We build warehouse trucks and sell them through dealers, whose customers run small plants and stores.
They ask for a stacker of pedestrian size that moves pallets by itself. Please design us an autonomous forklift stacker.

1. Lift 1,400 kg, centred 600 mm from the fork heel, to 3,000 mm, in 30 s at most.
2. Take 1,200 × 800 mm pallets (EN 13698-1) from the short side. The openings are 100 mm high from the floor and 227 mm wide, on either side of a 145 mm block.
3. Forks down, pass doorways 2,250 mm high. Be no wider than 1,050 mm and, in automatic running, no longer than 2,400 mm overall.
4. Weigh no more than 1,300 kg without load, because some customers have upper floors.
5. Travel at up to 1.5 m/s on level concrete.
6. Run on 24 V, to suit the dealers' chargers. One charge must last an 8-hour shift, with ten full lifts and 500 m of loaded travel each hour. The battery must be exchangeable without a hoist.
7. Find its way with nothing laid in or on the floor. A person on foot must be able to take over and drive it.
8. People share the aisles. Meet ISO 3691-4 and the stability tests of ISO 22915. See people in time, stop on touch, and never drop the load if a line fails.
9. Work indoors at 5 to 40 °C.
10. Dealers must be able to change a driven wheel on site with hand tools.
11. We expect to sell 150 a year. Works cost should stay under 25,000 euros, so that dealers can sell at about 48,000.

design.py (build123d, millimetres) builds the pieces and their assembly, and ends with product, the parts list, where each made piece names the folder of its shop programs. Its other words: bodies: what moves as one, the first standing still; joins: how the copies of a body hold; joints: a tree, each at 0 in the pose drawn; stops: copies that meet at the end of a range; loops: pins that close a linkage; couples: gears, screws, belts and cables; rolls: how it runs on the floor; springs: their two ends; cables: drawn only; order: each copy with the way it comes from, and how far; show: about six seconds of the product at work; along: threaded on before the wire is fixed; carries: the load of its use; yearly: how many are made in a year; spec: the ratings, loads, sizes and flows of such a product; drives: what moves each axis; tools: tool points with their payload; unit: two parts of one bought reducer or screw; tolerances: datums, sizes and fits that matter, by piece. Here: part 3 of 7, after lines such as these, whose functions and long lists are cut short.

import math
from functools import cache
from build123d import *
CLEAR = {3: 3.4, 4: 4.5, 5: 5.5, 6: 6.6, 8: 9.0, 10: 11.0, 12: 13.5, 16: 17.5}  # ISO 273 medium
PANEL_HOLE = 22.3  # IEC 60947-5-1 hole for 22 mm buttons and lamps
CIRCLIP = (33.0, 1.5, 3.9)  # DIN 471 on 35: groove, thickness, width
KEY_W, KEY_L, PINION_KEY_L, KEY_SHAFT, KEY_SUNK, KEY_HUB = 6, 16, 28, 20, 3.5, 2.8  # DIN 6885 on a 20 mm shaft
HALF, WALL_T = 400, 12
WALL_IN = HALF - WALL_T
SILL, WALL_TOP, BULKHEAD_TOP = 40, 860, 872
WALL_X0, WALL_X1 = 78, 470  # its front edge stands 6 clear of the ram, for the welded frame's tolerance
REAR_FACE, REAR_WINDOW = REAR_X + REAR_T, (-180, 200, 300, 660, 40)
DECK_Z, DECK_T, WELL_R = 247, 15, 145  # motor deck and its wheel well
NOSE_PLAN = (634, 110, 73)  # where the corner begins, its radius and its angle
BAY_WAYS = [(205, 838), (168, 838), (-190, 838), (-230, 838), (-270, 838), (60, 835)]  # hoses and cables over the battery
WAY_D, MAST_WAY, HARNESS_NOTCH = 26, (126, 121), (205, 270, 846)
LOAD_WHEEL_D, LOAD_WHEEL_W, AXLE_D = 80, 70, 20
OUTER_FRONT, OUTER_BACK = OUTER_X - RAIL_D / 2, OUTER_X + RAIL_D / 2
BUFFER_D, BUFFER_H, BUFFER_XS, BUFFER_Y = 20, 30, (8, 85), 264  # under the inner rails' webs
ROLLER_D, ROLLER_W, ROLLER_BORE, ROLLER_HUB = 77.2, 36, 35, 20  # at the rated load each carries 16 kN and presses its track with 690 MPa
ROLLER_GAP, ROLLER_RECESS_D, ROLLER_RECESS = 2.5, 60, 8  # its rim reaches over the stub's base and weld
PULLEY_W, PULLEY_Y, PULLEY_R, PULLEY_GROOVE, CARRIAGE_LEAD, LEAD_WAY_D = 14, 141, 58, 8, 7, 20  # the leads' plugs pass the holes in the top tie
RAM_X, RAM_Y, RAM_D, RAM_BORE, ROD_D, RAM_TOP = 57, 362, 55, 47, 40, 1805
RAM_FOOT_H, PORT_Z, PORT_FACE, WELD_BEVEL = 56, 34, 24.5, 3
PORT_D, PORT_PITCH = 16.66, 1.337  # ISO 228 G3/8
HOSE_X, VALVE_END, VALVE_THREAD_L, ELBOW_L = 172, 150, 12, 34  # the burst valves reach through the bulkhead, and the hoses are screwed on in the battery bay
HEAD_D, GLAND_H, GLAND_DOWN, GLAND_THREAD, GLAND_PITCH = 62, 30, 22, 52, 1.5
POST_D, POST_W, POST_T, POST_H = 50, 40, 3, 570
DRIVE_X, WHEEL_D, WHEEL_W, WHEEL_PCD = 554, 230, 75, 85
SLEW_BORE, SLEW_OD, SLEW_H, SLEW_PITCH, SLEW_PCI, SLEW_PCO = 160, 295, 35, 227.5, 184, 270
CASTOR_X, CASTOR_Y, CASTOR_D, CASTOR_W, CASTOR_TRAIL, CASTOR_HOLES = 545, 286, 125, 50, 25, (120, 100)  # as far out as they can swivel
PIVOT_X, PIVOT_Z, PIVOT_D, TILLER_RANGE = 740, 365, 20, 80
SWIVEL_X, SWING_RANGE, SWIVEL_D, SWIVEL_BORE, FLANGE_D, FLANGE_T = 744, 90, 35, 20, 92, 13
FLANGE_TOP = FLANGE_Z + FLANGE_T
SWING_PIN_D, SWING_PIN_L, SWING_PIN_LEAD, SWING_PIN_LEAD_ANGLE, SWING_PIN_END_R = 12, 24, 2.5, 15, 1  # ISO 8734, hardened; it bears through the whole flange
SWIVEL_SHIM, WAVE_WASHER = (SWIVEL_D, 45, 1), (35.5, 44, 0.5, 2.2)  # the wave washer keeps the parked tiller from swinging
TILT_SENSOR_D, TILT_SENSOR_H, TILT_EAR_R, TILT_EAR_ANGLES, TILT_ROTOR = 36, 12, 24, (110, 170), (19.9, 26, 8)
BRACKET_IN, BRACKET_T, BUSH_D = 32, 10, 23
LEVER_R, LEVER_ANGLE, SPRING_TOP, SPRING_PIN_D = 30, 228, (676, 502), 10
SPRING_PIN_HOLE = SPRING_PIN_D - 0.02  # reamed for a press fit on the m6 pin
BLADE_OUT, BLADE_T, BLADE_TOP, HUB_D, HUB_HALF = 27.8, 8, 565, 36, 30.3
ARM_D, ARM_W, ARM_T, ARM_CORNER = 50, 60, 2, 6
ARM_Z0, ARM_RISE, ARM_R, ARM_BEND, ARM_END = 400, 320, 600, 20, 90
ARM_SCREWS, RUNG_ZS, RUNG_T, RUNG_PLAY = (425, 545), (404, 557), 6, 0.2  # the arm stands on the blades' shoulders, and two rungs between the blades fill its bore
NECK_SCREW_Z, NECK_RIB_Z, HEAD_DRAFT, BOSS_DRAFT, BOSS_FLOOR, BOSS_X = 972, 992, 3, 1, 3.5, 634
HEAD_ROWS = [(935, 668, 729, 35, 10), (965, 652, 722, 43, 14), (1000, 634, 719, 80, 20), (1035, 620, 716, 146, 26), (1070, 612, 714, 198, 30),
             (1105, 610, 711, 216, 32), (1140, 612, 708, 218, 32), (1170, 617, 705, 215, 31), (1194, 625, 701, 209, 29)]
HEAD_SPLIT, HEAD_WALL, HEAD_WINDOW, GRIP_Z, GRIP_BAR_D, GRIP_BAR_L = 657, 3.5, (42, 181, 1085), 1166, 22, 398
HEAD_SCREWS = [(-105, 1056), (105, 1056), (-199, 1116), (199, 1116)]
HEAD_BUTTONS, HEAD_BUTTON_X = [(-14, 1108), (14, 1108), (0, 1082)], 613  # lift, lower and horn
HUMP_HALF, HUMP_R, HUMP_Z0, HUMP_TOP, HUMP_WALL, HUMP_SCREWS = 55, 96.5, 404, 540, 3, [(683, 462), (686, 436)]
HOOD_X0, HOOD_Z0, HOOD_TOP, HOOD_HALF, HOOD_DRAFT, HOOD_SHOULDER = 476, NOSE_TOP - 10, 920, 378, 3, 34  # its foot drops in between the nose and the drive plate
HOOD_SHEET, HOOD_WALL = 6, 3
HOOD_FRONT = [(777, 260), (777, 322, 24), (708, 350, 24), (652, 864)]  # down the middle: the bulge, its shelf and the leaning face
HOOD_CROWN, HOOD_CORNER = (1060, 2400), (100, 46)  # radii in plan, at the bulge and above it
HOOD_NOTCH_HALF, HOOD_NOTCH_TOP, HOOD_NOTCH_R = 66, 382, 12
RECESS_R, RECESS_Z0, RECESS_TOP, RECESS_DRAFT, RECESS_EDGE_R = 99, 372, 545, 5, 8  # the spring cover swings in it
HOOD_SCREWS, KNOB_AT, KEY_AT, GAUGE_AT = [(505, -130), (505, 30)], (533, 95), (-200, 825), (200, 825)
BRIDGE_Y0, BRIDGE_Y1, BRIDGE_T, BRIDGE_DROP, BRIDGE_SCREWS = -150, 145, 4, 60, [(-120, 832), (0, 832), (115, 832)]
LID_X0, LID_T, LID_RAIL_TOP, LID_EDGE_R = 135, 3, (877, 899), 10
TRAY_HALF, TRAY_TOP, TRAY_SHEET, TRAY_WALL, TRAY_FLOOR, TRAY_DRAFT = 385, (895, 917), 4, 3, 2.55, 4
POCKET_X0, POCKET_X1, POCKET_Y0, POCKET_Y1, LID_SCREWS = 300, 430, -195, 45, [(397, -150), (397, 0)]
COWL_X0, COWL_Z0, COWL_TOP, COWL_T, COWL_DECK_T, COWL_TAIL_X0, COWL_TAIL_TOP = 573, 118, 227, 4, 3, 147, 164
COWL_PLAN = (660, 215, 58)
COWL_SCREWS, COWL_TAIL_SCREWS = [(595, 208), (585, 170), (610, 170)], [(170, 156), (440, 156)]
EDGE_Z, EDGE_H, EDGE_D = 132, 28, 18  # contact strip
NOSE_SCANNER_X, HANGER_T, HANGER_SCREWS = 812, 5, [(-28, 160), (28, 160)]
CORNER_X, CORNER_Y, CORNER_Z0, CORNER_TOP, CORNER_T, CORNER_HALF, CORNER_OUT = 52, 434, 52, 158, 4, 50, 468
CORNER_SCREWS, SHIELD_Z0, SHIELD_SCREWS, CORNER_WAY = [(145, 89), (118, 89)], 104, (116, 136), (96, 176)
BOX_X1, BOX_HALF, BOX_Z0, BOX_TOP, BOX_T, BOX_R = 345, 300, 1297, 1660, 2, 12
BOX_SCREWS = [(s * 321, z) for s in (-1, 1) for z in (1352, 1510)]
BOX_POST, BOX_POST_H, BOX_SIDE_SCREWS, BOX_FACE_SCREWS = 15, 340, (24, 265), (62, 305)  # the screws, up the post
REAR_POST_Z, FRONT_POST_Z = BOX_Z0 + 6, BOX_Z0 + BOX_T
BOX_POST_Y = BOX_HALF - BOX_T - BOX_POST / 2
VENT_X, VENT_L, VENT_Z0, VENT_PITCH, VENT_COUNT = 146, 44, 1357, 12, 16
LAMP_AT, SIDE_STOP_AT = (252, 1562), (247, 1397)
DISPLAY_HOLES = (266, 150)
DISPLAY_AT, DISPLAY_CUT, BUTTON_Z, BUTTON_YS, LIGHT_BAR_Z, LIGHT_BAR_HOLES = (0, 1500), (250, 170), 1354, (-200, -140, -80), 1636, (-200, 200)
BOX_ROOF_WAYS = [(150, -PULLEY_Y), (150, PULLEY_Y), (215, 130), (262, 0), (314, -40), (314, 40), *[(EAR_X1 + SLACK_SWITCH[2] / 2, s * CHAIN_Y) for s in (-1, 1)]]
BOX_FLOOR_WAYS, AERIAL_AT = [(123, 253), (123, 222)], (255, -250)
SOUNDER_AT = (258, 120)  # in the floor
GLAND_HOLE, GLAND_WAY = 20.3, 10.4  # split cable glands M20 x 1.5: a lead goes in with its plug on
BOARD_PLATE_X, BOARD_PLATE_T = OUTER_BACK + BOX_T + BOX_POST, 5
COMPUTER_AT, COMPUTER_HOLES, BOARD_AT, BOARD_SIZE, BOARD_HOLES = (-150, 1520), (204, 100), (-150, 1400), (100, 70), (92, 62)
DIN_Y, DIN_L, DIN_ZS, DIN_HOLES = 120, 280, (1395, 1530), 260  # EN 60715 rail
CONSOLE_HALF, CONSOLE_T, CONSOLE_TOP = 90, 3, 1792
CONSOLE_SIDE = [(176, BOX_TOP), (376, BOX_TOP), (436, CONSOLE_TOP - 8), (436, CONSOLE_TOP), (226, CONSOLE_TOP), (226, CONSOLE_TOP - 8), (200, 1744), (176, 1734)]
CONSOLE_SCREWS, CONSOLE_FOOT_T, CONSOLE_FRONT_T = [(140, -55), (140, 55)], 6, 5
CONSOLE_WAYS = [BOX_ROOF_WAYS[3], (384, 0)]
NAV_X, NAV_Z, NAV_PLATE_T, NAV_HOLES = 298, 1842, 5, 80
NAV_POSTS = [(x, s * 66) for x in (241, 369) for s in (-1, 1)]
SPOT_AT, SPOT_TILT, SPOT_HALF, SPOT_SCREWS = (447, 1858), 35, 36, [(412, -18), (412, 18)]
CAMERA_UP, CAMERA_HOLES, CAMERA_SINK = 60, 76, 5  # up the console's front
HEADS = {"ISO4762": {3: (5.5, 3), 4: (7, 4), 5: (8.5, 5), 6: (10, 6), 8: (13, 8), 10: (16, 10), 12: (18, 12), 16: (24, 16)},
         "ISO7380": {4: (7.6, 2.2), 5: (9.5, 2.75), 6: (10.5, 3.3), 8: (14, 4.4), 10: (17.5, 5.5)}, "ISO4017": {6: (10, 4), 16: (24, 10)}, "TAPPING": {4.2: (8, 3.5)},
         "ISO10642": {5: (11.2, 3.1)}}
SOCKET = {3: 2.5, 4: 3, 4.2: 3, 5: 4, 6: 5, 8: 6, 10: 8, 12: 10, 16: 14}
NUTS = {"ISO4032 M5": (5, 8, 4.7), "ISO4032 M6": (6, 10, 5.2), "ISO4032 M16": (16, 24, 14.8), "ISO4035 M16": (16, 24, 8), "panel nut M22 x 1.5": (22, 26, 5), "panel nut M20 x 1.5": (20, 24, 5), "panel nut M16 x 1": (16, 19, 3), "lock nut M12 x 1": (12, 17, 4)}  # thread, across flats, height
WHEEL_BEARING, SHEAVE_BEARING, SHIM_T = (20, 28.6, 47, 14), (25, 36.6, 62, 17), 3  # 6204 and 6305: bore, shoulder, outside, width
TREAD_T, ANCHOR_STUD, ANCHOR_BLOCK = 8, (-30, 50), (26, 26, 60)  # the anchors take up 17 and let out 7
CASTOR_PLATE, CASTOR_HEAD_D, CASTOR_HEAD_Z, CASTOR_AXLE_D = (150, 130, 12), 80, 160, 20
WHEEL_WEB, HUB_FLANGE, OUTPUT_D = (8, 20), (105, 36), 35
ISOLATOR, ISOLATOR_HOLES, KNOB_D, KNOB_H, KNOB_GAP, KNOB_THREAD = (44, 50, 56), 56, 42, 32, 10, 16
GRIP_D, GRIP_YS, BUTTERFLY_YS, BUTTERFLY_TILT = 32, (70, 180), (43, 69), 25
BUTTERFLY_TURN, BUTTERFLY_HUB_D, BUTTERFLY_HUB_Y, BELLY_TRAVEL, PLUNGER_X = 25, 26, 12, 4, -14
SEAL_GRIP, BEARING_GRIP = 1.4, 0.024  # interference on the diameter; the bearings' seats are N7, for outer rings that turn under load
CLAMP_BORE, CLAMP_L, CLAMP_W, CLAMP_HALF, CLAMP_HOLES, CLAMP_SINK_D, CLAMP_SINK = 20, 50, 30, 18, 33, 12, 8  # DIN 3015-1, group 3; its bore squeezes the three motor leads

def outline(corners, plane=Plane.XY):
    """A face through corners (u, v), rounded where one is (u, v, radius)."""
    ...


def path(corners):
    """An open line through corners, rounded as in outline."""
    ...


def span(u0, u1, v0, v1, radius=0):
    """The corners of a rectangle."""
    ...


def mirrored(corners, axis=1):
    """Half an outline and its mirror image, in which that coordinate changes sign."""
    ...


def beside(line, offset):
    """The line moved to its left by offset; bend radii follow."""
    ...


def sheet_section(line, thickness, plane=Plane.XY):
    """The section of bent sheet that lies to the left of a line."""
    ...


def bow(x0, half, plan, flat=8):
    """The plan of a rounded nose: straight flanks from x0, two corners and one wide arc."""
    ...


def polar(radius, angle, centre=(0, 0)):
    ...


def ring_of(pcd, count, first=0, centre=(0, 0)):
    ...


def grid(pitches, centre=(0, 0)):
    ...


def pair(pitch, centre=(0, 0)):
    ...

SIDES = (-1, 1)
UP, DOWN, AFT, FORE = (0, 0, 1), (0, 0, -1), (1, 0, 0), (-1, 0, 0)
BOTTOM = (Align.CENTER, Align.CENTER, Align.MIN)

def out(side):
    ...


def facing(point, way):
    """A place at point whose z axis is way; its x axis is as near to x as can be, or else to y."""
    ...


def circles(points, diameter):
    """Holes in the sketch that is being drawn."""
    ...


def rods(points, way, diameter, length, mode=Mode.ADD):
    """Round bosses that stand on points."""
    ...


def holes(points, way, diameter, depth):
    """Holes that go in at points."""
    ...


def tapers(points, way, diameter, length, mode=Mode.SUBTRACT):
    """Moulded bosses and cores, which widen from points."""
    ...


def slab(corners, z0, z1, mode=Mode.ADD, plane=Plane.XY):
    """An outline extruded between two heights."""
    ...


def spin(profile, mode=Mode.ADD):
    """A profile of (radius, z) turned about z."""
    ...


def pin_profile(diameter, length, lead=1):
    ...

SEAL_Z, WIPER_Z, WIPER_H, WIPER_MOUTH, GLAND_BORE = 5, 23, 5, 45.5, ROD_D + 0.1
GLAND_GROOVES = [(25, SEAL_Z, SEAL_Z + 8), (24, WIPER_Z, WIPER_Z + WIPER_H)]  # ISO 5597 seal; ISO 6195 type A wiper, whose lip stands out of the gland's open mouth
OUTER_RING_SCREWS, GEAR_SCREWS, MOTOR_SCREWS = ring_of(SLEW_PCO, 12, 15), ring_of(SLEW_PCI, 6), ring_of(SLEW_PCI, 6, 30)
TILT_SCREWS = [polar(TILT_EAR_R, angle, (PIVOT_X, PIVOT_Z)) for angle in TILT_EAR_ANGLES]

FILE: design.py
def make_tiller_bracket():
    with BuildPart() as bracket:
        with BuildSketch():
            add(outline([(725, FLANGE_TOP), (762, FLANGE_TOP), (762, 392, 20), (704, 402, 6), (700, 470, 60), (687, 520, 10), (662, 515, 10), (672, 440, 60), (698, 376, 30), (725, 346, 20)]))
            circles([(PIVOT_X, FLANGE_TOP + 2.5)], 10)  # for the tilt sensor's lead
            circles([(PIVOT_X, PIVOT_Z)], BUSH_D)
            circles([SPRING_TOP], SPRING_PIN_HOLE)
            circles([*HUMP_SCREWS, *TILT_SCREWS], 4)
        extrude(amount=BRACKET_T)
    return bracket.part


def make_tiller_blade():
    """Drawn in (x, z) about the pivot. Its lever stands on the swivel when the tiller is upright."""
    lever, stub, shoulder = polar(LEVER_R, LEVER_ANGLE), ARM_D / 2 - ARM_CORNER - 0.5, ARM_Z0 - PIVOT_Z
    boss, nose, top = PIVOT_Z + lever[1] - FLANGE_TOP, 24.5, BLADE_TOP - PIVOT_Z
    with BuildPart() as blade:
        with BuildSketch():
            add(outline([(nose, -nose, nose - 0.5), (nose, shoulder), (stub, shoulder), (stub, top, 5), (-stub, top, 5), (-stub, shoulder), (-25, shoulder),
                         (-25, -9, 4), (lever[0] - boss, -16, 5), (lever[0] - boss, lever[1] - boss, boss), (lever[0] + 8, lever[1] - boss, 10), (-6, -nose)]))
            Circle(HUB_D / 2 + 0.1, mode=Mode.SUBTRACT)
            circles([lever], SPRING_PIN_HOLE)
            circles([(0, z - PIVOT_Z) for z in ARM_SCREWS], 8)
        extrude(amount=BLADE_T)
    return blade.part


def make_tiller_rung():
    """It is welded between the blades; the tiller's lead passes a grommet in its hole."""
    with BuildPart() as rung:
        with BuildSketch():
            RectangleRounded(ARM_D - 2 * (ARM_T + RUNG_PLAY), 2 * (BLADE_OUT - BLADE_T), 2)
            Circle(WAY_D / 2, mode=Mode.SUBTRACT)
        extrude(amount=RUNG_T)
    return rung.part


HUB_OUTSIDE = pin_profile(HUB_D, 2 * HUB_HALF, 0.5)[1:-1]
HUB_INSIDE = [(PIVOT_D / 2 + 0.5, 0), (PIVOT_D / 2, 0.5), (PIVOT_D / 2, 2 * HUB_HALF)]
PIVOT_PIN_PROFILE = pin_profile(PIVOT_D - 0.04, 2 * (BRACKET_IN + BRACKET_T) + TILT_ROTOR[2] + 1.5)  # its left end turns the tilt sensor


def make_tiller_hub():
    with BuildPart() as hub:
        spin([*HUB_OUTSIDE, *reversed(HUB_INSIDE)])
        holes([(0, 0, HUB_HALF)], AFT, 6, HUB_D)
    return hub.part


def make_tiller_pin():
    with BuildPart() as pin:
        spin(PIVOT_PIN_PROFILE)
    return pin.part


ARM_KNEE = ARM_RISE + ARM_R * math.tan(math.radians(ARM_BEND / 2))
ARM_TIP = polar(ARM_KNEE - ARM_RISE + ARM_END, 90 + ARM_BEND, (0, ARM_KNEE))
ARM_WAY = Vector(-math.sin(math.radians(ARM_BEND)), 0, math.cos(math.radians(ARM_BEND)))
ARM_MOUTH = Vector(PIVOT_X + ARM_TIP[0], 0, ARM_Z0 + ARM_TIP[1])


def arm_x(z, beside_axis=0):
    """Where the arm's straight end passes that height."""
    return ARM_MOUTH.X + (ARM_MOUTH.Z - z) * math.tan(math.radians(ARM_BEND)) + beside_axis / math.cos(math.radians(ARM_BEND))


def make_tiller_arm():
    with BuildPart() as arm:
        with BuildSketch() as section:
            RectangleRounded(ARM_D, ARM_W, ARM_CORNER)
            RectangleRounded(ARM_D - 2 * ARM_T, ARM_W - 2 * ARM_T, ARM_CORNER - ARM_T, mode=Mode.SUBTRACT)
        sweep(section.sketch, Plane.XZ * path([(0, 0), (0, ARM_KNEE, ARM_R), ARM_TIP]))
        holes([(0, -ARM_W, z - ARM_Z0) for z in ARM_SCREWS], out(1), CLEAR[8], 2 * ARM_W)
        holes([(-150, 0, NECK_SCREW_Z - ARM_Z0)], AFT, 3.4, 200)
    return arm.part


HEAD_FOOT, HEAD_TOP, HEAD_KNEE = HEAD_ROWS[0][0] + 1, HEAD_ROWS[-1][0] - 1, ARM_MOUTH.Z + (ARM_MOUTH.X - HEAD_SPLIT) / math.tan(math.radians(ARM_BEND))
MODULE_X, MODULE_SCREWS, GRIP_SEAT = 692, pair(56, (0, 1072)), HEAD_SPLIT + GRIP_BAR_D / 2 + 3
NECK_SEATS = {side: (arm_x(NECK_SCREW_Z, side * (ARM_D / 2 + BOSS_FLOOR)), 0, NECK_SCREW_Z) for side in SIDES}
HEAD_BOSSES, HEAD_SEATS = [[(x, y, z) for y, z in HEAD_SCREWS] for x in (BOSS_X, BOSS_X + BOSS_FLOOR)]


def head_parting(low, high):
    """The seam between the head's shells: along the arm, then upright."""
    return [(arm_x(low), low), (HEAD_SPLIT, HEAD_KNEE), (HEAD_SPLIT, high)]


@cache
def head_body(side, wall=0):
    """The back (+1) or the face (-1) of the head, solid; with wall, the room inside it."""
    slope, past, sections = math.tan(math.radians(HEAD_DRAFT)), 8 + wall, []
    for k, (z, x0, x1, half, radius) in enumerate(HEAD_ROWS):
        below, above = HEAD_ROWS[max(k - 1, 0)], HEAD_ROWS[min(k + 1, len(HEAD_ROWS) - 1)]
        half -= wall * math.hypot(1, (above[3] - below[3]) / (above[0] - below[0]))
        seam, skin = max(HEAD_SPLIT, arm_x(z)), (x1 if side > 0 else x0) - side * wall
        sections.append(outline(mirrored([(seam - side * past, half + past * slope), (skin, half - abs(skin - seam) * slope, radius - wall)]), Plane.XY.offset(z)).wire())
    low, high, (inner, outer, foot) = HEAD_FOOT + wall, HEAD_TOP - wall, HEAD_WINDOW
    seam = [(x - side * wall, z) for x, z in head_parting(low, high)]
    with BuildPart() as body:
        add(Solid.make_loft(sections))
        slab([*seam, (seam[-1][0] + side * 100, high - 100 * slope), (seam[0][0] + side * 100, low + 100 * slope)], -300, 300, Mode.INTERSECT, Plane.XZ)
        for s in SIDES:
            window = outline(span(s * (inner - wall), s * (outer + wall), foot - wall, 1300, 28 + wall), Plane.YZ.offset(HEAD_SPLIT - side * 5))
            extrude(window, amount=80, dir=(side, 0, 0), taper=-HEAD_DRAFT, mode=Mode.SUBTRACT)
            if side < 0:  # room for the thumb
                slab([(560, 1108 - wall), (641 + wall, 1144 - wall, 10 + wall), (641 + wall, 1300), (560, 1300)], *sorted((s * (outer - 30), s * 300)), Mode.SUBTRACT, Plane.XZ)
        if side > 0 and not wall:
            tapers(HEAD_BOSSES, AFT, 14.5, 40, Mode.ADD)
    return body.part


@cache
def head_skin(side):
    """A shell's outside, with the wells for its screws."""
    with BuildPart() as skin:
        add(head_body(side))
        tapers([NECK_SEATS[side], *([*HEAD_SEATS, (GRIP_SEAT, 0, GRIP_Z)] if side > 0 else [])], (side, 0, 0), 9.5, 90)
        if side < 0:
            tapers([(HEAD_BUTTON_X, y, z) for y, z in HEAD_BUTTONS], FORE, 19, 10)
    return skin.part


def head_shell(side):
    way, rib = (side, 0, 0), arm_x(NECK_RIB_Z) - side * 10
    with BuildPart() as room:
        add(head_body(side, HEAD_WALL))
        tapers(HEAD_BOSSES, way, 14.5 if side > 0 else 8.5, 100)
        tapers([(arm_x(NECK_SCREW_Z), 0, NECK_SCREW_Z)], way, 14.5, 90)
        slab([(rib, NECK_RIB_Z - 0.7), (rib + side * 70, NECK_RIB_Z - 1.9), (rib + side * 70, NECK_RIB_Z + 1.9), (rib, NECK_RIB_Z + 0.7)], -120, 120, Mode.SUBTRACT, Plane.XZ)
        if side > 0:
            tapers([(HEAD_SPLIT, 0, GRIP_Z)], AFT, 14.5, 90)
            tapers([(MODULE_X, y, z) for y, z in MODULE_SCREWS], AFT, 8.5, 50)
        else:
            tapers([(HEAD_BUTTON_X + HEAD_WALL, y, z) for y, z in HEAD_BUTTONS], FORE, 25, 10)
    with BuildPart() as shell:
        add(head_skin(side))
        add(room.part, mode=Mode.SUBTRACT)
        mouth = Plane(ARM_MOUTH, x_dir=Vector(0, 1, 0).cross(ARM_WAY), z_dir=ARM_WAY)
        slab(mirrored([(-side * 5, ARM_W / 2 + 0.9), (side * ARM_D / 2, ARM_W / 2 + 0.1, ARM_CORNER - 0.5)]), -120, 0, Mode.SUBTRACT, mouth)  # saddles for the arm
        holes([(HEAD_SPLIT, -GRIP_BAR_L / 2, GRIP_Z)], out(1), GRIP_BAR_D + 0.1, GRIP_BAR_L)
        for s in SIDES:
            holes([(HEAD_SPLIT, s * BUTTERFLY_HUB_Y, GRIP_Z)], out(s), BUTTERFLY_HUB_D + 0.8, BUTTERFLY_YS[1] - BUTTERFLY_HUB_Y)
        slab(mirrored([(HEAD_SPLIT - side * 2, 21), (HEAD_SPLIT + side * 12.5, 20.5)]), HEAD_TOP - 6, HEAD_TOP + 5, Mode.SUBTRACT)  # for the belly button
        holes([NECK_SEATS[side]], (-side, 0, 0), 4.8, 10)
    return shell.part


def make_head_back():
    with BuildPart() as back:
        add(head_shell(1))
        holes([*HEAD_SEATS, (GRIP_SEAT, 0, GRIP_Z)], FORE, 4.8, 10)
        holes([(MODULE_X, y, z) for y, z in MODULE_SCREWS], AFT, 3.4, 18)
    return back.part


def make_head_face():
    with BuildPart() as face:
        add(head_shell(-1))
        holes(HEAD_BOSSES, FORE, 3.4, 16.5)
        holes([(HEAD_BUTTON_X, y, z) for y, z in HEAD_BUTTONS], AFT, 16.2, HEAD_WALL)
    return face.part


def make_grip_bar():
    with BuildPart() as bar:
        with BuildSketch():
            Circle(GRIP_BAR_D / 2)
            Circle(GRIP_BAR_D / 2 - 2, mode=Mode.SUBTRACT)
        extrude(amount=GRIP_BAR_L / 2, both=True)
        holes([(0, 0, 0)], AFT, 3.4, GRIP_BAR_D)
    return bar.part


def hump_body(wall):
    half = HUMP_HALF - wall
    with BuildPart() as hump:
        slab([(-half, HUMP_Z0), (half, HUMP_Z0), (half, HUMP_TOP - wall, 28 - wall), (-half, HUMP_TOP - wall, 28 - wall)], 640, 720, plane=Plane.YZ)
        slab([(600, 380), (713 - wall, 380), (713 - wall, 468, 70 - wall), (684 - wall, 560), (600, 560)], -60, 60, Mode.INTERSECT, Plane.XZ)
        fillet([e for e in hump.edges() if e.bounding_box().min.X > 680 and e.center().Z > HUMP_Z0 + 1 and abs(e.center().Y) + max(0, e.center().Z - 500) > 25], 9 - wall)
        back = outline([(0, 380), (HUMP_R - wall, 380), (HUMP_R - wall, HUMP_TOP + 1 - wall, 21 - wall), (0, HUMP_TOP + 1 - wall)], Plane.XZ)
        add(Pos(SWIVEL_X, 0) * revolve(back, Axis.Z, mode=Mode.PRIVATE), mode=Mode.INTERSECT)
    return hump.part

def make_spring_cover():
    outer = BRACKET_IN + BRACKET_T
    with BuildPart() as cover:
        add(hump_body(0))
        add(hump_body(HUMP_WALL), mode=Mode.SUBTRACT)
        slab(span(-30, 30, 380, 446, 8), 690, 730, Mode.SUBTRACT, Plane.YZ)
        for s in SIDES:
            rods([(x, s * outer, z) for x, z in (*HUMP_SCREWS, SPRING_TOP)], out(s), 11, HUMP_HALF - outer - 1)  # the third keeps the spring's pin in
        holes([(x, -60, z) for x, z in HUMP_SCREWS], out(1), 4.8, 120)
    return cover.part


# ================================================================ hood, lid and cowl
HOOD_ROOF = Plane((HOOD_X0, 0, HOOD_TOP), x_dir=(1, 0, -math.tan(math.radians(HOOD_DRAFT))), z_dir=(math.tan(math.radians(HOOD_DRAFT)), 0, 1))


def hood_section(plane, front, crown, corner, half):
    """A cut through the hood: drafted flanks, two corners and a crowned front. It begins behind the rim."""
    draft = math.radians(HOOD_DRAFT)
    flank_way, normal, start = Vector(math.cos(draft), -math.sin(draft)), Vector(math.sin(draft), math.cos(draft)), Vector(0, half)
    hub = Vector(front - HOOD_X0 - crown, 0)
    lead = start - normal * corner - hub
    run = -lead.dot(flank_way) + math.sqrt((crown - corner) ** 2 - lead.dot(normal) ** 2)
    centre = hub + lead + flank_way * run
    way = (centre - hub).normalized()
    a, b, c, d = start - flank_way * 20, centre + normal * corner, centre + (normal + way).normalized() * corner, centre + way * corner
    a2, b2, c2, d2 = [Vector(p.X, -p.Y) for p in (a, b, c, d)]
    return plane * Wire([Edge.make_line(a, b), Edge.make_three_point_arc(b, c, d), Edge.make_three_point_arc(d, (front - HOOD_X0, 0), d2),
                         Edge.make_three_point_arc(d2, c2, b2), Edge.make_line(b2, a2), Edge.make_line(a2, a)])


def hood_recess(wall):
    """The round niche behind the tiller's foot."""
    radius, rise = RECESS_R + wall, (RECESS_R + wall) * math.tan(math.radians(RECESS_DRAFT))
    profile = [(0, RECESS_Z0 - wall - rise), (radius, RECESS_Z0 - wall, 10 + wall), (radius, RECESS_TOP + wall, 22 + wall), (0, RECESS_TOP + wall + rise)]
    return Pos(SWIVEL_X, 0) * revolve(outline(profile, Plane.XZ), Axis.Z, mode=Mode.PRIVATE)


@cache
def hood_body(wall):
    """The hood's outside, or with wall the forming tool under it."""
    sections, line = [], path(HOOD_FRONT)
    count = round(line.length / 14)
    for point, way in ((line @ (k / count), line % (k / count)) for k in range(count + 1)):
        share = min(1, (HOOD_FRONT[0][0] - point.X) / (HOOD_FRONT[0][0] - HOOD_FRONT[2][0]))
        crown, corner = 1 / ((1 - share) / HOOD_CROWN[0] + share / HOOD_CROWN[1]), (1 - share) * HOOD_CORNER[0] + share * HOOD_CORNER[1]
        sections.append(hood_section(Plane((HOOD_X0, 0, point.Y + wall * way.X)), point.X - wall * way.Y, crown - wall, corner - wall, HOOD_HALF - wall))
    for angle in (0, 22, 44, 64, 84):  # the shoulder, rounded into the roof
        inset = HOOD_SHOULDER - (HOOD_SHOULDER - wall) * math.cos(math.radians(angle))
        drop = HOOD_SHOULDER - (HOOD_SHOULDER - wall) * (math.sin(math.radians(angle)) if angle < 84 else 1)
        sections.append(hood_section(HOOD_ROOF.offset(-drop), point.X - 0.5 - angle / 25 - inset, crown - inset, corner - inset, HOOD_HALF - inset))
    with BuildPart() as body:
        add(Solid.make_loft(sections))
        add(hood_recess(wall), mode=Mode.SUBTRACT)
        front = body.faces().filter_by(GeomType.BSPLINE).filter_by(lambda face: face.inner_wires())[0]
        fillet(front.inner_wires()[0].edges(), RECESS_EDGE_R - wall)
    return body.part


def hood_seat(y, z):
    """The place of a button on the hood's leaning face."""
    (x0, z0, _), (x1, z1) = HOOD_FRONT[2:]
    lean, deep = (x0 - x1) / (z1 - z0), math.sqrt(HOOD_CROWN[1] ** 2 - y ** 2)
    return facing((x0 - lean * (z - z0) - HOOD_CROWN[1] + deep, y, z), (1, y / deep, lean))


@cache
def make_hood():
    with BuildPart() as hood:
        add(hood_body(0))
        slab(span(HOOD_X0, 900, -HALF, HALF), HOOD_Z0, 1000, Mode.INTERSECT)
        add(hood_body(HOOD_WALL), mode=Mode.SUBTRACT)
        slab([(-HOOD_NOTCH_HALF, 200), (HOOD_NOTCH_HALF, 200), (HOOD_NOTCH_HALF, HOOD_NOTCH_TOP, HOOD_NOTCH_R), (-HOOD_NOTCH_HALF, HOOD_NOTCH_TOP, HOOD_NOTCH_R)], 600, 900, Mode.SUBTRACT, Plane.YZ)
        holes([roof(x, y, -1).position for x, y in HOOD_SCREWS], -HOOD_ROOF.z_dir, 7.5, 8)  # room for the ABS to grow
        holes([roof(*KNOB_AT, -1).position], -HOOD_ROOF.z_dir, 16, 8)
        with Locations(hood_seat(*KEY_AT), hood_seat(*GAUGE_AT)):
            Cylinder(PANEL_HOLE / 2, 12, mode=Mode.SUBTRACT)
    return hood.part


def roof(x, y, down=0):
    """A place on the hood's roof, or so far under it."""
    return HOOD_ROOF.location * Pos(x - HOOD_X0, y, -down)


def tray_body(wall):
    """The lid tray's outside, or with wall the forming tool under it. It stands on z = 0."""
    foot = BULKHEAD_TOP + LID_T
    slope = (TRAY_TOP[1] - TRAY_TOP[0]) / (WALL_X1 - LID_X0)
    top = Plane((LID_X0, 0, TRAY_TOP[0] - foot - wall), x_dir=(1, 0, slope), z_dir=(-slope, 0, 1))
    with BuildPart() as pocket:
        floor = Plane.XY.offset(0 if wall else TRAY_FLOOR)
        grow = wall * (1 - math.tan(math.radians(2 * TRAY_DRAFT)))
        extrude(outline(span(POCKET_X0 - grow, POCKET_X1 + grow, POCKET_Y0 - grow, POCKET_Y1 + grow, 22 + grow), floor), amount=60, dir=UP, taper=-2 * TRAY_DRAFT)
        fillet(pocket.edges().group_by(Axis.Z)[0], 7)
    with BuildPart() as tray:
        skirt = 8 * bool(wall)  # the tool runs on below the trim line
        inset = wall - skirt * math.tan(math.radians(TRAY_DRAFT))
        extrude(outline(span(LID_X0 + inset, WALL_X1 - inset, inset - TRAY_HALF, TRAY_HALF - inset, 24 - inset), Plane.XY.offset(-skirt)), amount=60, dir=UP, taper=TRAY_DRAFT)
        split(bisect_by=top, keep=Keep.BOTTOM)
        add(pocket.part, mode=Mode.SUBTRACT)
        fillet(tray.faces().filter_by(top).edges(), 10 - wall)
    return tray.part


def make_lid_tray():
    with BuildPart() as tray:
        add(tray_body(0))
        add(tray_body(TRAY_WALL), mode=Mode.SUBTRACT)
        holes([(x, y, -1) for x, y in LID_SCREWS], UP, CLEAR[6], 8)
    return tray.part


def make_lid_plate():
    with BuildPart() as plate:
        with BuildSketch():
            add(outline(span(LID_X0, WALL_X1, -WALL_IN, WALL_IN)))
            circles(LID_SCREWS, CLEAR[5])
        extrude(amount=LID_T)
    return plate.part


def make_lid_rail(side):
    """Drawn in (x, z), with its outer face up; the left one is the mirror image."""
    with BuildPart() as rail:
        slab([(WALL_X0, WALL_TOP), (WALL_X1, WALL_TOP), (WALL_X1, LID_RAIL_TOP[1]), (WALL_X0, LID_RAIL_TOP[0])], 0, WALL_T)
        fillet(rail.edges().group_by(Axis.Z)[-1].sort_by(SortBy.LENGTH)[-1], LID_EDGE_R)
        if side > 0:
            mirror(about=Plane.XY.offset(WALL_T / 2), mode=Mode.REPLACE)
    return rail.part


def make_hood_bridge():
    """A shelf under the hood's roof, for its screws and the isolator."""
    drop = HOOD_WALL + BRIDGE_DROP
    tip = roof(585, 0, drop).position
    knee = tip.Z + (tip.X - REAR_FACE) * math.tan(math.radians(HOOD_DRAFT))
    with BuildPart() as bridge:
        extrude(sheet_section([(tip.X, tip.Z), (REAR_FACE, knee, 2 * BRIDGE_T), (REAR_FACE, 818)], BRIDGE_T, Plane.XZ.offset(-BRIDGE_Y1)), amount=BRIDGE_Y1 - BRIDGE_Y0)
        holes([(REAR_FACE, y, z) for y, z in BRIDGE_SCREWS], AFT, CLEAR[6], BRIDGE_T)
        holes([(REAR_FACE, *BAY_WAYS[-1])], AFT, LEAD_WAY_D, BRIDGE_T)
        holes([roof(x, y, drop).position for x, y in HOOD_SCREWS], -HOOD_ROOF.z_dir, CLEAR[6], BRIDGE_T)
        holes([roof(*KNOB_AT, drop).position], -HOOD_ROOF.z_dir, 16, BRIDGE_T)
        holes([roof(x, KNOB_AT[1], drop).position for x, _ in pair(ISOLATOR_HOLES, KNOB_AT)], -HOOD_ROOF.z_dir, CLEAR[5], BRIDGE_T)
    return bridge.part


COWL_LINE = bow(COWL_TAIL_X0, HALF + COWL_T, COWL_PLAN)


def make_cowl_band():
    with BuildPart() as band:
        extrude(sheet_section(COWL_LINE, COWL_T, Plane.XY.offset(COWL_Z0)), amount=COWL_TOP - COWL_Z0, dir=UP)
        slab([(0, COWL_TAIL_TOP), (COWL_X0, COWL_TAIL_TOP, 6), (COWL_X0, COWL_TOP, 10), (COWL_X0 + 30, COWL_TOP), (COWL_X0 + 30, 300), (0, 300)], -500, 500, Mode.SUBTRACT, Plane.XZ)
        holes([(x, -500, z) for x, z in COWL_SCREWS], out(1), CLEAR[8] + 1, 1000)
        holes([(x, -500, z) for x, z in COWL_TAIL_SCREWS], out(1), CLEAR[6], 1000)
    return band.part


def make_cowl_deck():
    with BuildPart() as deck:
        with BuildSketch():
            add(outline(beside(COWL_LINE, COWL_T)))
            add(outline(beside(bow(0, WALL_IN, NOSE_PLAN), -2)), mode=Mode.SUBTRACT)
            add(outline(span(0, 669, -500, 500)), mode=Mode.SUBTRACT)
        extrude(amount=COWL_DECK_T)
    return deck.part


def make_scanner_hanger():
    with BuildPart() as hanger:
        with BuildSketch():
            add(outline(mirrored([(-48, COWL_TOP - COWL_DECK_T), (-48, 140, 8)], 0)))
            circles(HANGER_SCREWS, CLEAR[5])
        extrude(amount=HANGER_T)
    return hanger.part


def make_contact_strip():
    """A rubber safety edge; it comes off with the cowl."""
    section = mirrored([(0, -EDGE_H / 2), (EDGE_D, -EDGE_H / 2, 11)])
    with BuildPart() as strip:
        sweep(outline(section, Plane((COWL_TAIL_X0, -HALF - COWL_T, 0), x_dir=(0, -1, 0), z_dir=FORE)), path(COWL_LINE))
    return strip.part


CORNER_PLAN = [(CORNER_X + CORNER_HALF, HALF + 10), (CORNER_X + CORNER_HALF, CORNER_OUT, 35), (CORNER_X - CORNER_HALF, CORNER_OUT, 35), (CORNER_X - CORNER_HALF, HALF + 10)]


def make_corner_bracket(side):
    x0, x1 = CORNER_X - CORNER_HALF, CORNER_X + CORNER_HALF
    with BuildPart() as bracket:
        line = [(CORNER_OUT, CORNER_TOP), (HALF, CORNER_TOP, 2 * CORNER_T), (HALF, CORNER_Z0, 2 * CORNER_T), (CORNER_OUT, CORNER_Z0)]
        extrude(sheet_section(line, CORNER_T, Plane.YZ.offset(x0)), amount=x1 - x0, dir=AFT)
        slab([(x1, HALF), *CORNER_PLAN[1:3], (x0, HALF)], 0, 200, Mode.INTERSECT)
        slab([(x1, 72), (158, 72, 8), (158, 106, 8), (x1, 106)], -HALF - CORNER_T, -HALF, plane=Plane.XZ)
        holes([(x, HALF, z) for x, z in CORNER_SCREWS], out(1), CLEAR[6], CORNER_T)
        holes([(x, y, CORNER_TOP) for x, y in pair(32, (CORNER_X, CORNER_Y))], DOWN, CLEAR[4], CORNER_T)
        holes([(CORNER_X, CORNER_Y, CORNER_TOP)], DOWN, 16, CORNER_T)  # the scanner's plug passes it
        if side < 0:
            mirror(about=Plane.XZ, mode=Mode.REPLACE)
    return bracket.part


def make_corner_shield():
    """About the scanner's axis."""
    line = [(x - CORNER_X, y - CORNER_Y, *radius) for x, y, *radius in CORNER_PLAN]
    with BuildPart() as shield:
        extrude(sheet_section(line, 2, Plane.XY.offset(SHIELD_Z0)), amount=CORNER_TOP - CORNER_T - SHIELD_Z0 - 0.5, dir=UP)
        holes([(0, CORNER_OUT - CORNER_Y, z) for z in SHIELD_SCREWS], out(-1), CLEAR[4], 2)
    return shield.part


# ================================================================ control box, console and lamp bracket
BOX_IN = BOX_HALF - BOX_T


def make_box_tray():
    top = BOX_TOP - BOX_T - 0.5
    with BuildPart() as tray:
        extrude(sheet_section([(OUTER_BACK, top), (OUTER_BACK, BOX_Z0, 2 * BOX_T), (BOX_X1 - BOX_T, BOX_Z0)], BOX_T, Plane.XZ), amount=BOX_IN, both=True)
        slab(mirrored([(-BOX_IN, BOX_Z0), (-BOX_IN, top, BOX_R - BOX_T)], 0), 0, 400, Mode.INTERSECT, Plane.YZ)
        slab(span(-333, 333, 1332, 1530, 8), OUTER_BACK, OUTER_BACK + BOX_T, plane=Plane.YZ)
        holes([(OUTER_BACK, y, z) for y, z in BOX_SCREWS], AFT, CLEAR[8] + 1, BOX_T)
        holes([(x, y, BOX_Z0) for x, y in BOX_FLOOR_WAYS], UP, GLAND_HOLE, BOX_T)
        holes([(x, y, BOX_Z0) for x, y in (AERIAL_AT, SOUNDER_AT)], UP, PANEL_HOLE, BOX_T)
    return tray.part


def make_box_post():
    with BuildPart() as post:
        Box(BOX_POST, BOX_POST, BOX_POST_H, align=BOTTOM)
        holes([(0, -BOX_POST / 2, z) for z in BOX_SIDE_SCREWS], out(1), 5, BOX_POST)
        holes([(-BOX_POST / 2, 0, z) for z in BOX_FACE_SCREWS], AFT, 5, BOX_POST)
    return post.part


REAR_POST_X, FRONT_POST_X = OUTER_BACK + BOX_T + BOX_POST / 2, BOX_X1 - BOX_T - BOX_POST / 2
BOX_STAY_L = FRONT_POST_X - REAR_POST_X - BOX_POST


def make_box_stay():
    with BuildPart() as stay:
        Box(BOX_POST, BOX_POST, BOX_STAY_L, align=BOTTOM)
    return stay.part


def make_box_cover():
    line = [(BOX_HALF, BOX_Z0), (BOX_HALF, BOX_TOP, BOX_R), (-BOX_HALF, BOX_TOP, BOX_R), (-BOX_HALF, BOX_Z0)]
    with BuildPart() as cover:
        extrude(sheet_section(line, BOX_T, Plane.YZ.offset(OUTER_BACK + BOX_T)), amount=BOX_X1 - OUTER_BACK - BOX_T, dir=AFT)
        with BuildSketch(Plane.XZ):
            with Locations(*[(VENT_X, VENT_Z0 + k * VENT_PITCH) for k in range(VENT_COUNT)]):
                SlotOverall(VENT_L, 5)
            with Locations(LAMP_AT, SIDE_STOP_AT):
                Circle(PANEL_HOLE / 2)
            with Locations(*[(REAR_POST_X, REAR_POST_Z + z) for z in BOX_SIDE_SCREWS]):
                Circle(CLEAR[6] / 2)
        extrude(amount=BOX_HALF, both=True, mode=Mode.SUBTRACT)
        holes([(x, y, BOX_TOP) for x, y in BOX_ROOF_WAYS], DOWN, GLAND_HOLE, BOX_T)
    return cover.part


PANEL_SCREWS = [(s * BOX_POST_Y, FRONT_POST_Z + z) for s in SIDES for z in BOX_FACE_SCREWS]
PLATE_POST_SCREWS = [(s * BOX_POST_Y, REAR_POST_Z + z) for s in SIDES for z in BOX_FACE_SCREWS]
FRONT_SCREWS = [*grid(DISPLAY_HOLES, DISPLAY_AT), *[(y, LIGHT_BAR_Z) for y in LIGHT_BAR_HOLES]]


def make_box_front():
    with BuildPart() as front:
        with BuildSketch():
            add(outline(mirrored([(0.5 - BOX_IN, BOX_Z0), (0.5 - BOX_IN, BOX_TOP - BOX_T - 0.5, BOX_R - BOX_T)], 0)))
            with Locations(DISPLAY_AT):
                RectangleRounded(*DISPLAY_CUT, 3, mode=Mode.SUBTRACT)
            circles([(y, BUTTON_Z) for y in (0, *BUTTON_YS)], PANEL_HOLE)
            circles([(100, LIGHT_BAR_Z)], 10)
            circles(PANEL_SCREWS, CLEAR[6])
            circles(FRONT_SCREWS, CLEAR[4])
        extrude(amount=BOX_T)
    return front.part


DIN_SCREWS = [p for z in DIN_ZS for p in pair(DIN_HOLES, (DIN_Y, z))]


def make_mounting_plate():
    with BuildPart() as plate:
        with BuildSketch():
            add(outline(span(1 - BOX_IN, BOX_IN - 1, 1345, 1620, 4)))
            circles(PLATE_POST_SCREWS, CLEAR[6])
            circles([*grid(COMPUTER_HOLES, COMPUTER_AT), *DIN_SCREWS], 4)
            circles(grid(BOARD_HOLES, BOARD_AT), 3)
        extrude(amount=BOARD_PLATE_T)
    return plate.part


BOARD_T = 1.6


def make_io_board():
    with BuildPart() as board:
        with BuildSketch():
            Rectangle(*BOARD_SIZE)
            circles(grid(BOARD_HOLES), 3.2)
        extrude(amount=BOARD_T)
    return board.part


def make_console():
    line = [(CONSOLE_HALF, BOX_TOP), (CONSOLE_HALF, CONSOLE_TOP, 2 * CONSOLE_T), (-CONSOLE_HALF, CONSOLE_TOP, 2 * CONSOLE_T), (-CONSOLE_HALF, BOX_TOP)]
    with BuildPart() as console:
        extrude(sheet_section(line, CONSOLE_T, Plane.YZ), amount=500, dir=AFT)
        slab(CONSOLE_SIDE, -100, 100, Mode.INTERSECT, Plane.XZ)
        holes([(x, y, CONSOLE_TOP) for x, y in NAV_POSTS], DOWN, CLEAR[6], CONSOLE_T)
        holes([(x, y, CONSOLE_TOP) for x, y in SPOT_SCREWS], DOWN, CLEAR[5], CONSOLE_T)
        holes([(x, y, CONSOLE_TOP) for x, y in CONSOLE_WAYS], DOWN, 16, CONSOLE_T)
    return console.part


CONSOLE_SLOPE = Vector(CONSOLE_SIDE[2][0] - CONSOLE_SIDE[1][0], 0, CONSOLE_SIDE[2][1] - CONSOLE_SIDE[1][1])
CONSOLE_FACE = Plane((CONSOLE_SIDE[1][0], 0, BOX_TOP), x_dir=(0, 1, 0), z_dir=Vector(0, 1, 0).cross(CONSOLE_SLOPE))


def make_console_front():
    half = CONSOLE_HALF - CONSOLE_T
    with BuildPart() as front:
        with BuildSketch():
            add(outline(span(-half, half, 2, CONSOLE_SLOPE.length - 3)))
            circles(pair(CAMERA_HOLES, (0, CAMERA_UP)), 4)
            circles([(0, CAMERA_UP)], 16)
        extrude(amount=-CONSOLE_FRONT_T)
    return front.part


def make_console_foot():
    half = CONSOLE_HALF - CONSOLE_T
    with BuildPart() as foot:
        with BuildSketch():
            add(outline(mirrored([(118, -half, 8), (222, -half)])))
            circles(CONSOLE_SCREWS, CLEAR[8])
        extrude(amount=CONSOLE_FOOT_T)
    return foot.part


def make_levelling_plate():
    with BuildPart() as plate:
        with BuildSketch():
            add(outline(span(228, 384, -78, 78, 8)))
            circles(NAV_POSTS, CLEAR[6] + 0.9)
            circles(grid((NAV_HOLES, NAV_HOLES), (NAV_X, 0)), CLEAR[5])
            circles([(BOX_ROOF_WAYS[3][0], 0)], 20)
        extrude(amount=NAV_PLATE_T)
    return plate.part


def make_spot_bracket():
    half, (x, z), z0 = SPOT_HALF + CONSOLE_T, SPOT_AT, CONSOLE_TOP
    with BuildPart() as bracket:
        extrude(sheet_section([(-half, z + 30), (-half, z0, 2 * CONSOLE_T), (half, z0, 2 * CONSOLE_T), (half, z + 30)], CONSOLE_T, Plane.YZ), amount=500, dir=AFT)
        slab([(398, z0), (428, z0), (428, z0 + 22, 10), (x + 17, z + 4, 10), (x - 4, z + 19, 10), (398, z0 + 28, 10)], -50, 50, Mode.INTERSECT, Plane.XZ)
        holes([(x, -50, z)], out(1), CLEAR[6], 100)
        holes([(u, v, z0) for u, v in SPOT_SCREWS], UP, CLEAR[5], CONSOLE_T)
    return bracket.part


# ================================================================ bought parts: fasteners, bearings and seals
def collar(bore, diameter, z0, z1, mode=Mode.ADD):
    spin(span(bore / 2, diameter / 2, z0, z1), mode)


def hexagon(flats, z0, z1, mode=Mode.ADD):
    slab(ring_of(flats / math.cos(math.radians(30)), 6), z0, z1, mode)


def case(size, z0=0, radius=4, centre=(0, 0)):
    """A housing with rounded upright edges."""
    slab(span(centre[0] - size[0] / 2, centre[0] + size[0] / 2, centre[1] - size[1] / 2, centre[1] + size[1] / 2, radius), z0, z0 + size[2])


def lugs(points, hole, thickness, edge):
    """The foot of a housing, with its screw holes."""
    us, vs = zip(*points)
    slab(span(min(us) - edge, max(us) + edge, min(vs) - edge, max(vs) + edge, edge / 2), 0, thickness)
    holes(points, UP, hole, thickness)


def read_screw(name):
    standard, size = name.split()
    return standard, *map(float, size.lstrip("M").split("x"))


@cache
def make_screw(name):
    standard, d, length = read_screw(name)
    with BuildPart() as screw:
        spin([(0, -length), (d / 2 - 0.1 * d, -length), (d / 2, 0.1 * d - length), (d / 2, 0), (0, 0)])
        if standard == "ISO4026":
            hexagon(d / 2, -d / 2, 0, Mode.SUBTRACT)
        elif standard == "ISO4017":
            hexagon(HEADS[standard][d][0], 0, HEADS[standard][d][1])
        elif standard == "ISO10642":
            head, high = HEADS[standard][d]
            spin([(0, 0), (head / 2, 0), (d / 2, -high), (0, -high)])
            hexagon(0.7 * SOCKET[d], -2, 0, Mode.SUBTRACT)
        elif standard in HEADS:
            head, high = HEADS[standard][d]
            capped = standard == "ISO4762"
            spin([(0, 0), (head / 2, 0), (head / 2, high, 0.1 * d if capped else 0.8 * high), (0, high)])
            hexagon(SOCKET[d] * (1 if capped else 0.7), 0.45 * high, high, Mode.SUBTRACT)
    return screw.part


@cache
def make_nut(name):
    d, flats, high = NUTS[name]
    with BuildPart() as nut:
        hexagon(flats, 0, high)
        holes([(0, 0, 0)], UP, d, high)
    return nut.part


def make_rod_seal():
    """A U-cup; its lips point down, toward the oil."""
    rod, groove = ROD_D / 2, GLAND_GROOVES[0][0]
    middle = (rod + groove) / 2
    with BuildPart() as seal:
        spin([(rod - SEAL_GRIP / 2, 1.2), (rod + 0.2, 0), (middle - 1, 0), (middle, 3.6, 0.4), (middle + 1, 0), (groove - 0.4, 0), (groove, 1.2), (groove - 0.2, 7), (rod + 0.2, 7)])
    return seal.part


def make_rod_wiper():
    """Its back snaps into the groove; its lip leans on the rod, above the gland."""
    rod, groove, lip = ROD_D / 2, GLAND_GROOVES[1][0], WIPER_H + 3
    with BuildPart() as wiper:
        spin([(rod + 0.6, 0), (groove, 0), (groove, WIPER_H), (WIPER_MOUTH / 2 - 0.25, WIPER_H), (rod + 0.6, lip), (rod - SEAL_GRIP / 2, lip), (rod + 0.6, WIPER_H - 1)])
    return wiper.part


@cache
def make_clamp_half():
    """Its split face lies on z = 0; the leads run along y."""
    with BuildPart() as half:
        with BuildSketch():
            RectangleRounded(CLAMP_L, CLAMP_W, 5)
        extrude(amount=CLAMP_HALF)
        holes([(0, -CLAMP_W / 2, 0)], out(1), CLAMP_BORE, CLAMP_W)
        holes(pair(CLAMP_HOLES), UP, CLEAR[6], CLAMP_HALF)
        holes([(x, y, CLAMP_HALF) for x, y in pair(CLAMP_HOLES)], DOWN, CLAMP_SINK_D, CLAMP_SINK)
    return half.part


@cache
def make_grommet(hole, length):
    """Its flange lies on z = 0; the ribs on its shank stand 0.15 proud of the hole."""
    grip = hole / 2 + 0.15
    with BuildPart() as grommet:
        spin([(hole / 2 - 2, -length), (grip, -length), (grip, 0), (hole / 2 + 2.5, 0), (hole / 2 + 2.5, 2, 1), (hole / 2 - 2, 2)])
    return grommet.part


@cache
def make_cable_clip(window):
    """It sticks on z = 0; the cable runs along x."""
    width, floor, roof_z = window
    with BuildPart() as clip:
        slab(span(-width / 2 - 3, width / 2 + 3, 0, roof_z + 1.5), -6, 6, plane=Plane.YZ)
        slab(span(-width / 2, width / 2, floor, roof_z), -6, 6, Mode.SUBTRACT, Plane.YZ)
    return clip.part


@cache
def make_ring(bore, diameter, width):
    """A shim, sleeve, seal, grip or bearing ring."""
    with BuildPart() as ring:
        collar(bore, diameter, 0, width)
    return ring.part


def make_inner_ring(bearing):
    return make_ring(bearing[0], bearing[1], bearing[3])


def make_outer_ring(bearing):
    return make_ring(bearing[1] + 0.6, bearing[2], bearing[3])


@cache
def make_circlip():
    groove, thickness, width = CIRCLIP
    with BuildPart() as clip:
        collar(groove, groove + 2 * width, 0, thickness)
        slab(span(-2.5, 2.5, -groove, 0), 0, thickness, Mode.SUBTRACT)
    return clip.part


@cache
def make_dowel(length):
    with BuildPart() as dowel:
        spin(pin_profile(SPRING_PIN_D, length))
    return dowel.part


def make_swing_stop_pin():
    """Its lead is at the top: it is pressed in from below."""
    radius, taper = SWING_PIN_D / 2, SWING_PIN_LEAD * math.tan(math.radians(SWING_PIN_LEAD_ANGLE))
    with BuildPart() as pin:
        spin([(0, 0), (radius, 0, SWING_PIN_END_R), (radius, SWING_PIN_L - SWING_PIN_LEAD), (radius - taper, SWING_PIN_L), (0, SWING_PIN_L)])
    return pin.part


@cache
def make_key(length=KEY_L):
    with BuildPart() as key:
        with BuildSketch():
            SlotOverall(length, KEY_W)
        extrude(amount=KEY_W)
    return key.part


def key_seat(z):
    """Where a key lies in an upright shaft, toward +x."""
    return Plane((KEY_SHAFT / 2 - KEY_SUNK, 0, z), x_dir=UP, z_dir=AFT).location


@cache
def make_bush(bore, diameter, length, flange, lip):
    with BuildPart() as bush:
        collar(bore, diameter, lip - length, 0)
        collar(bore, flange, 0, lip)
    return bush.part


def make_wave_washer():
    """As fitted; free, it is 3 high."""
    bore, diameter, thickness, high = WAVE_WASHER
    wave = (high - thickness) / 2
    rims = [Edge.make_spline([(*polar(d / 2, a), wave + wave * math.cos(math.radians(3 * a))) for a in range(0, 360, 10)], periodic=True) for d in (bore, diameter)]
    with BuildPart() as washer:
        extrude(Face.make_surface_from_curves(*rims), amount=thickness, dir=UP)
    return washer.part


@cache
def make_buffer():
    with BuildPart() as buffer:
        spin([(0, -16), (3, -16), (3, 0), (BUFFER_D / 2, 0), (BUFFER_D / 2, BUFFER_H, 2), (0, BUFFER_H)])
    return buffer.part


@cache
def make_standoff(size, flats, length, stud):
    with BuildPart() as standoff:
        hexagon(flats, 0, length)
        rods([(0, 0, 0)], DOWN, size, stud)
        holes([(0, 0, length)], DOWN, size, 2 * size + 1)
    return standoff.part


@cache
def make_cable_gland():
    with BuildPart() as gland:
        spin([(0, -8), (10, -8), (10, 0), (11.5, 0), (11.5, 22, 4), (0, 22)])
        hexagon(24, 0, 4)
        holes([(0, 0, -8)], UP, GLAND_WAY, 30)
    return gland.part


@cache
def make_post_plug():
    with BuildPart() as plug:
        case((POST_D, POST_W, 5), 0, 2 * POST_T)
        case((POST_D - 2 * POST_T, POST_W - 2 * POST_T, 12), -12, POST_T)
    return plug.part


@cache
def make_o_ring():
    with BuildPart() as ring:
        Torus(GLAND_THREAD / 2 + 1, 1)
    return ring.part


@cache
def make_hose_fitting():
    with BuildPart() as fitting:
        rods([(0, 0, 0)], DOWN, PORT_D, 12)
        hexagon(21, 0, 14)
        rods([(0, 0, 14)], UP, 17, 14)
        holes([(0, 0, -12)], UP, 6, 40)
    return fitting.part


VALVE_L = VALVE_END - RAM_X - PORT_FACE


def make_burst_valve():
    with BuildPart() as valve:
        rods([(0, 0, 0)], DOWN, PORT_D, 12)
        hexagon(21, 0, 14)
        rods([(0, 0, 0)], UP, 14, VALVE_L)
        rods([(0, 0, VALVE_L)], DOWN, 16, VALVE_THREAD_L)  # ISO 8434-1, 10 L
        holes([(0, 0, -12)], UP, 6, VALVE_L + 12)
    return valve.part


def make_hose_elbow():
    """Its nut stands on the valve's end, at z = 0; the hose leaves toward +y."""
    bend = HOSE_X - VALVE_END
    with BuildPart() as elbow:
        hexagon(19, -10, 5)
        rods([(0, 0, 0)], UP, 14, bend + 7)
        rods([(0, 0, bend)], out(1), 12, ELBOW_L)
        rods([(0, ELBOW_L, bend)], out(-1), 17, 20)
        holes([(0, 0, 0)], DOWN, 16, 10)
        holes([(0, 0, 0)], UP, 7, bend + 4)
        holes([(0, 0, bend)], out(1), 6, ELBOW_L)
    return elbow.part


@cache
def make_chain_anchor():
    with BuildPart() as anchor:
        rods([(0, 0, ANCHOR_STUD[0])], UP, 16, ANCHOR_STUD[1] - ANCHOR_STUD[0])
        case(ANCHOR_BLOCK, ANCHOR_STUD[1], 2)
        rods([(0, -15, ANCHOR_STUD[1] + 48)], out(1), 6, 30)
    return anchor.part


def race(radius, middle, gap):
    """The line between two rings that hold each other by their balls."""
    return [(radius + gap, middle - 3), (radius + 3 + gap, middle), (radius + gap, middle + 3)]


@cache
def make_roller_hub():
    with BuildPart() as hub:
        spin([(ROLLER_BORE / 2, 1.1), (ROLLER_BORE / 2 + 1.1, 0), (24, 0), *race(24, ROLLER_HUB / 2, 0), (24, ROLLER_HUB), (ROLLER_BORE / 2, ROLLER_HUB)])
    return hub.part


@cache
def make_roller_tyre():
    with BuildPart() as tyre:
        spin([(ROLLER_RECESS_D / 2, 0), (ROLLER_RECESS_D / 2, ROLLER_RECESS), (24.1, ROLLER_RECESS), *race(24, ROLLER_RECESS + ROLLER_HUB / 2, 0.1), (24.1, ROLLER_W),
              (ROLLER_D / 2, ROLLER_W, 2), (ROLLER_D / 2, 0, 1)])
    return tyre.part


def make_slewing_inner():
    with BuildPart() as ring:
        spin([(SLEW_BORE / 2, 0), (SLEW_PITCH / 2 - 1.5, 0), *race(SLEW_PITCH / 2 - 1.5, SLEW_H / 2, 0), (SLEW_PITCH / 2 - 1.5, SLEW_H), (SLEW_BORE / 2, SLEW_H)])
        holes([*GEAR_SCREWS, *MOTOR_SCREWS], UP, CLEAR[10], SLEW_H)
    return ring.part


SLEW_SINK = 10.8


def make_slewing_outer():
    with BuildPart() as ring:
        spin([(SLEW_OD / 2, 0), (SLEW_PITCH / 2 - 1.4, 0), *race(SLEW_PITCH / 2 - 1.5, SLEW_H / 2, 0.1), (SLEW_PITCH / 2 - 1.4, SLEW_H), (SLEW_OD / 2, SLEW_H)])
        holes(OUTER_RING_SCREWS, UP, CLEAR[10], SLEW_H)
        holes([(x, y, SLEW_H) for x, y in OUTER_RING_SCREWS], DOWN, 17.5, SLEW_SINK)
    return ring.part


# ================================================================ bought parts: wheels and drives
@cache
def make_tread(diameter, width, thickness):
    with BuildPart() as tread:
        spin([(diameter / 2 - thickness, -width / 2), (diameter / 2, -width / 2, thickness / 3), (diameter / 2, width / 2, thickness / 3), (diameter / 2 - thickness, width / 2)])
    return tread.part

@cache
def make_load_wheel():
    with BuildPart() as wheel:
        collar(38, LOAD_WHEEL_D - 2 * TREAD_T, -LOAD_WHEEL_W / 2, LOAD_WHEEL_W / 2)
        for s in SIDES:
            holes([(0, 0, s * LOAD_WHEEL_W / 2)], (0, 0, -s), WHEEL_BEARING[2] - BEARING_GRIP, WHEEL_BEARING[3])
    return wheel.part


TYRE_T, WHEEL_SCREWS = 20, ring_of(WHEEL_PCD, 5, 90)


def make_wheel_rim():
    """Along z, with the gearbox at +z."""
    with BuildPart() as rim:
        collar(WHEEL_D - 2 * TYRE_T - 16, WHEEL_D - 2 * TYRE_T, -WHEEL_W / 2, WHEEL_W / 2)
        collar(45, WHEEL_D - 2 * TYRE_T - 8, *WHEEL_WEB)
        holes(WHEEL_SCREWS, UP, CLEAR[12], WHEEL_W)
    return rim.part


@cache
def make_castor_plate():
    """On the swivel axis, with the floor at z = 0."""
    with BuildPart() as plate:
        case(CASTOR_PLATE, DECK_Z - CASTOR_PLATE[2], 12)
        holes([(x, y, DECK_Z) for x, y in grid(CASTOR_HOLES)], DOWN, CLEAR[10], CASTOR_PLATE[2])
        rods([(0, 0, CASTOR_HEAD_Z)], UP, CASTOR_HEAD_D, DECK_Z - CASTOR_HEAD_Z)
        holes([(0, 0, CASTOR_HEAD_Z)], UP, 40.1, 60)
    return plate.part
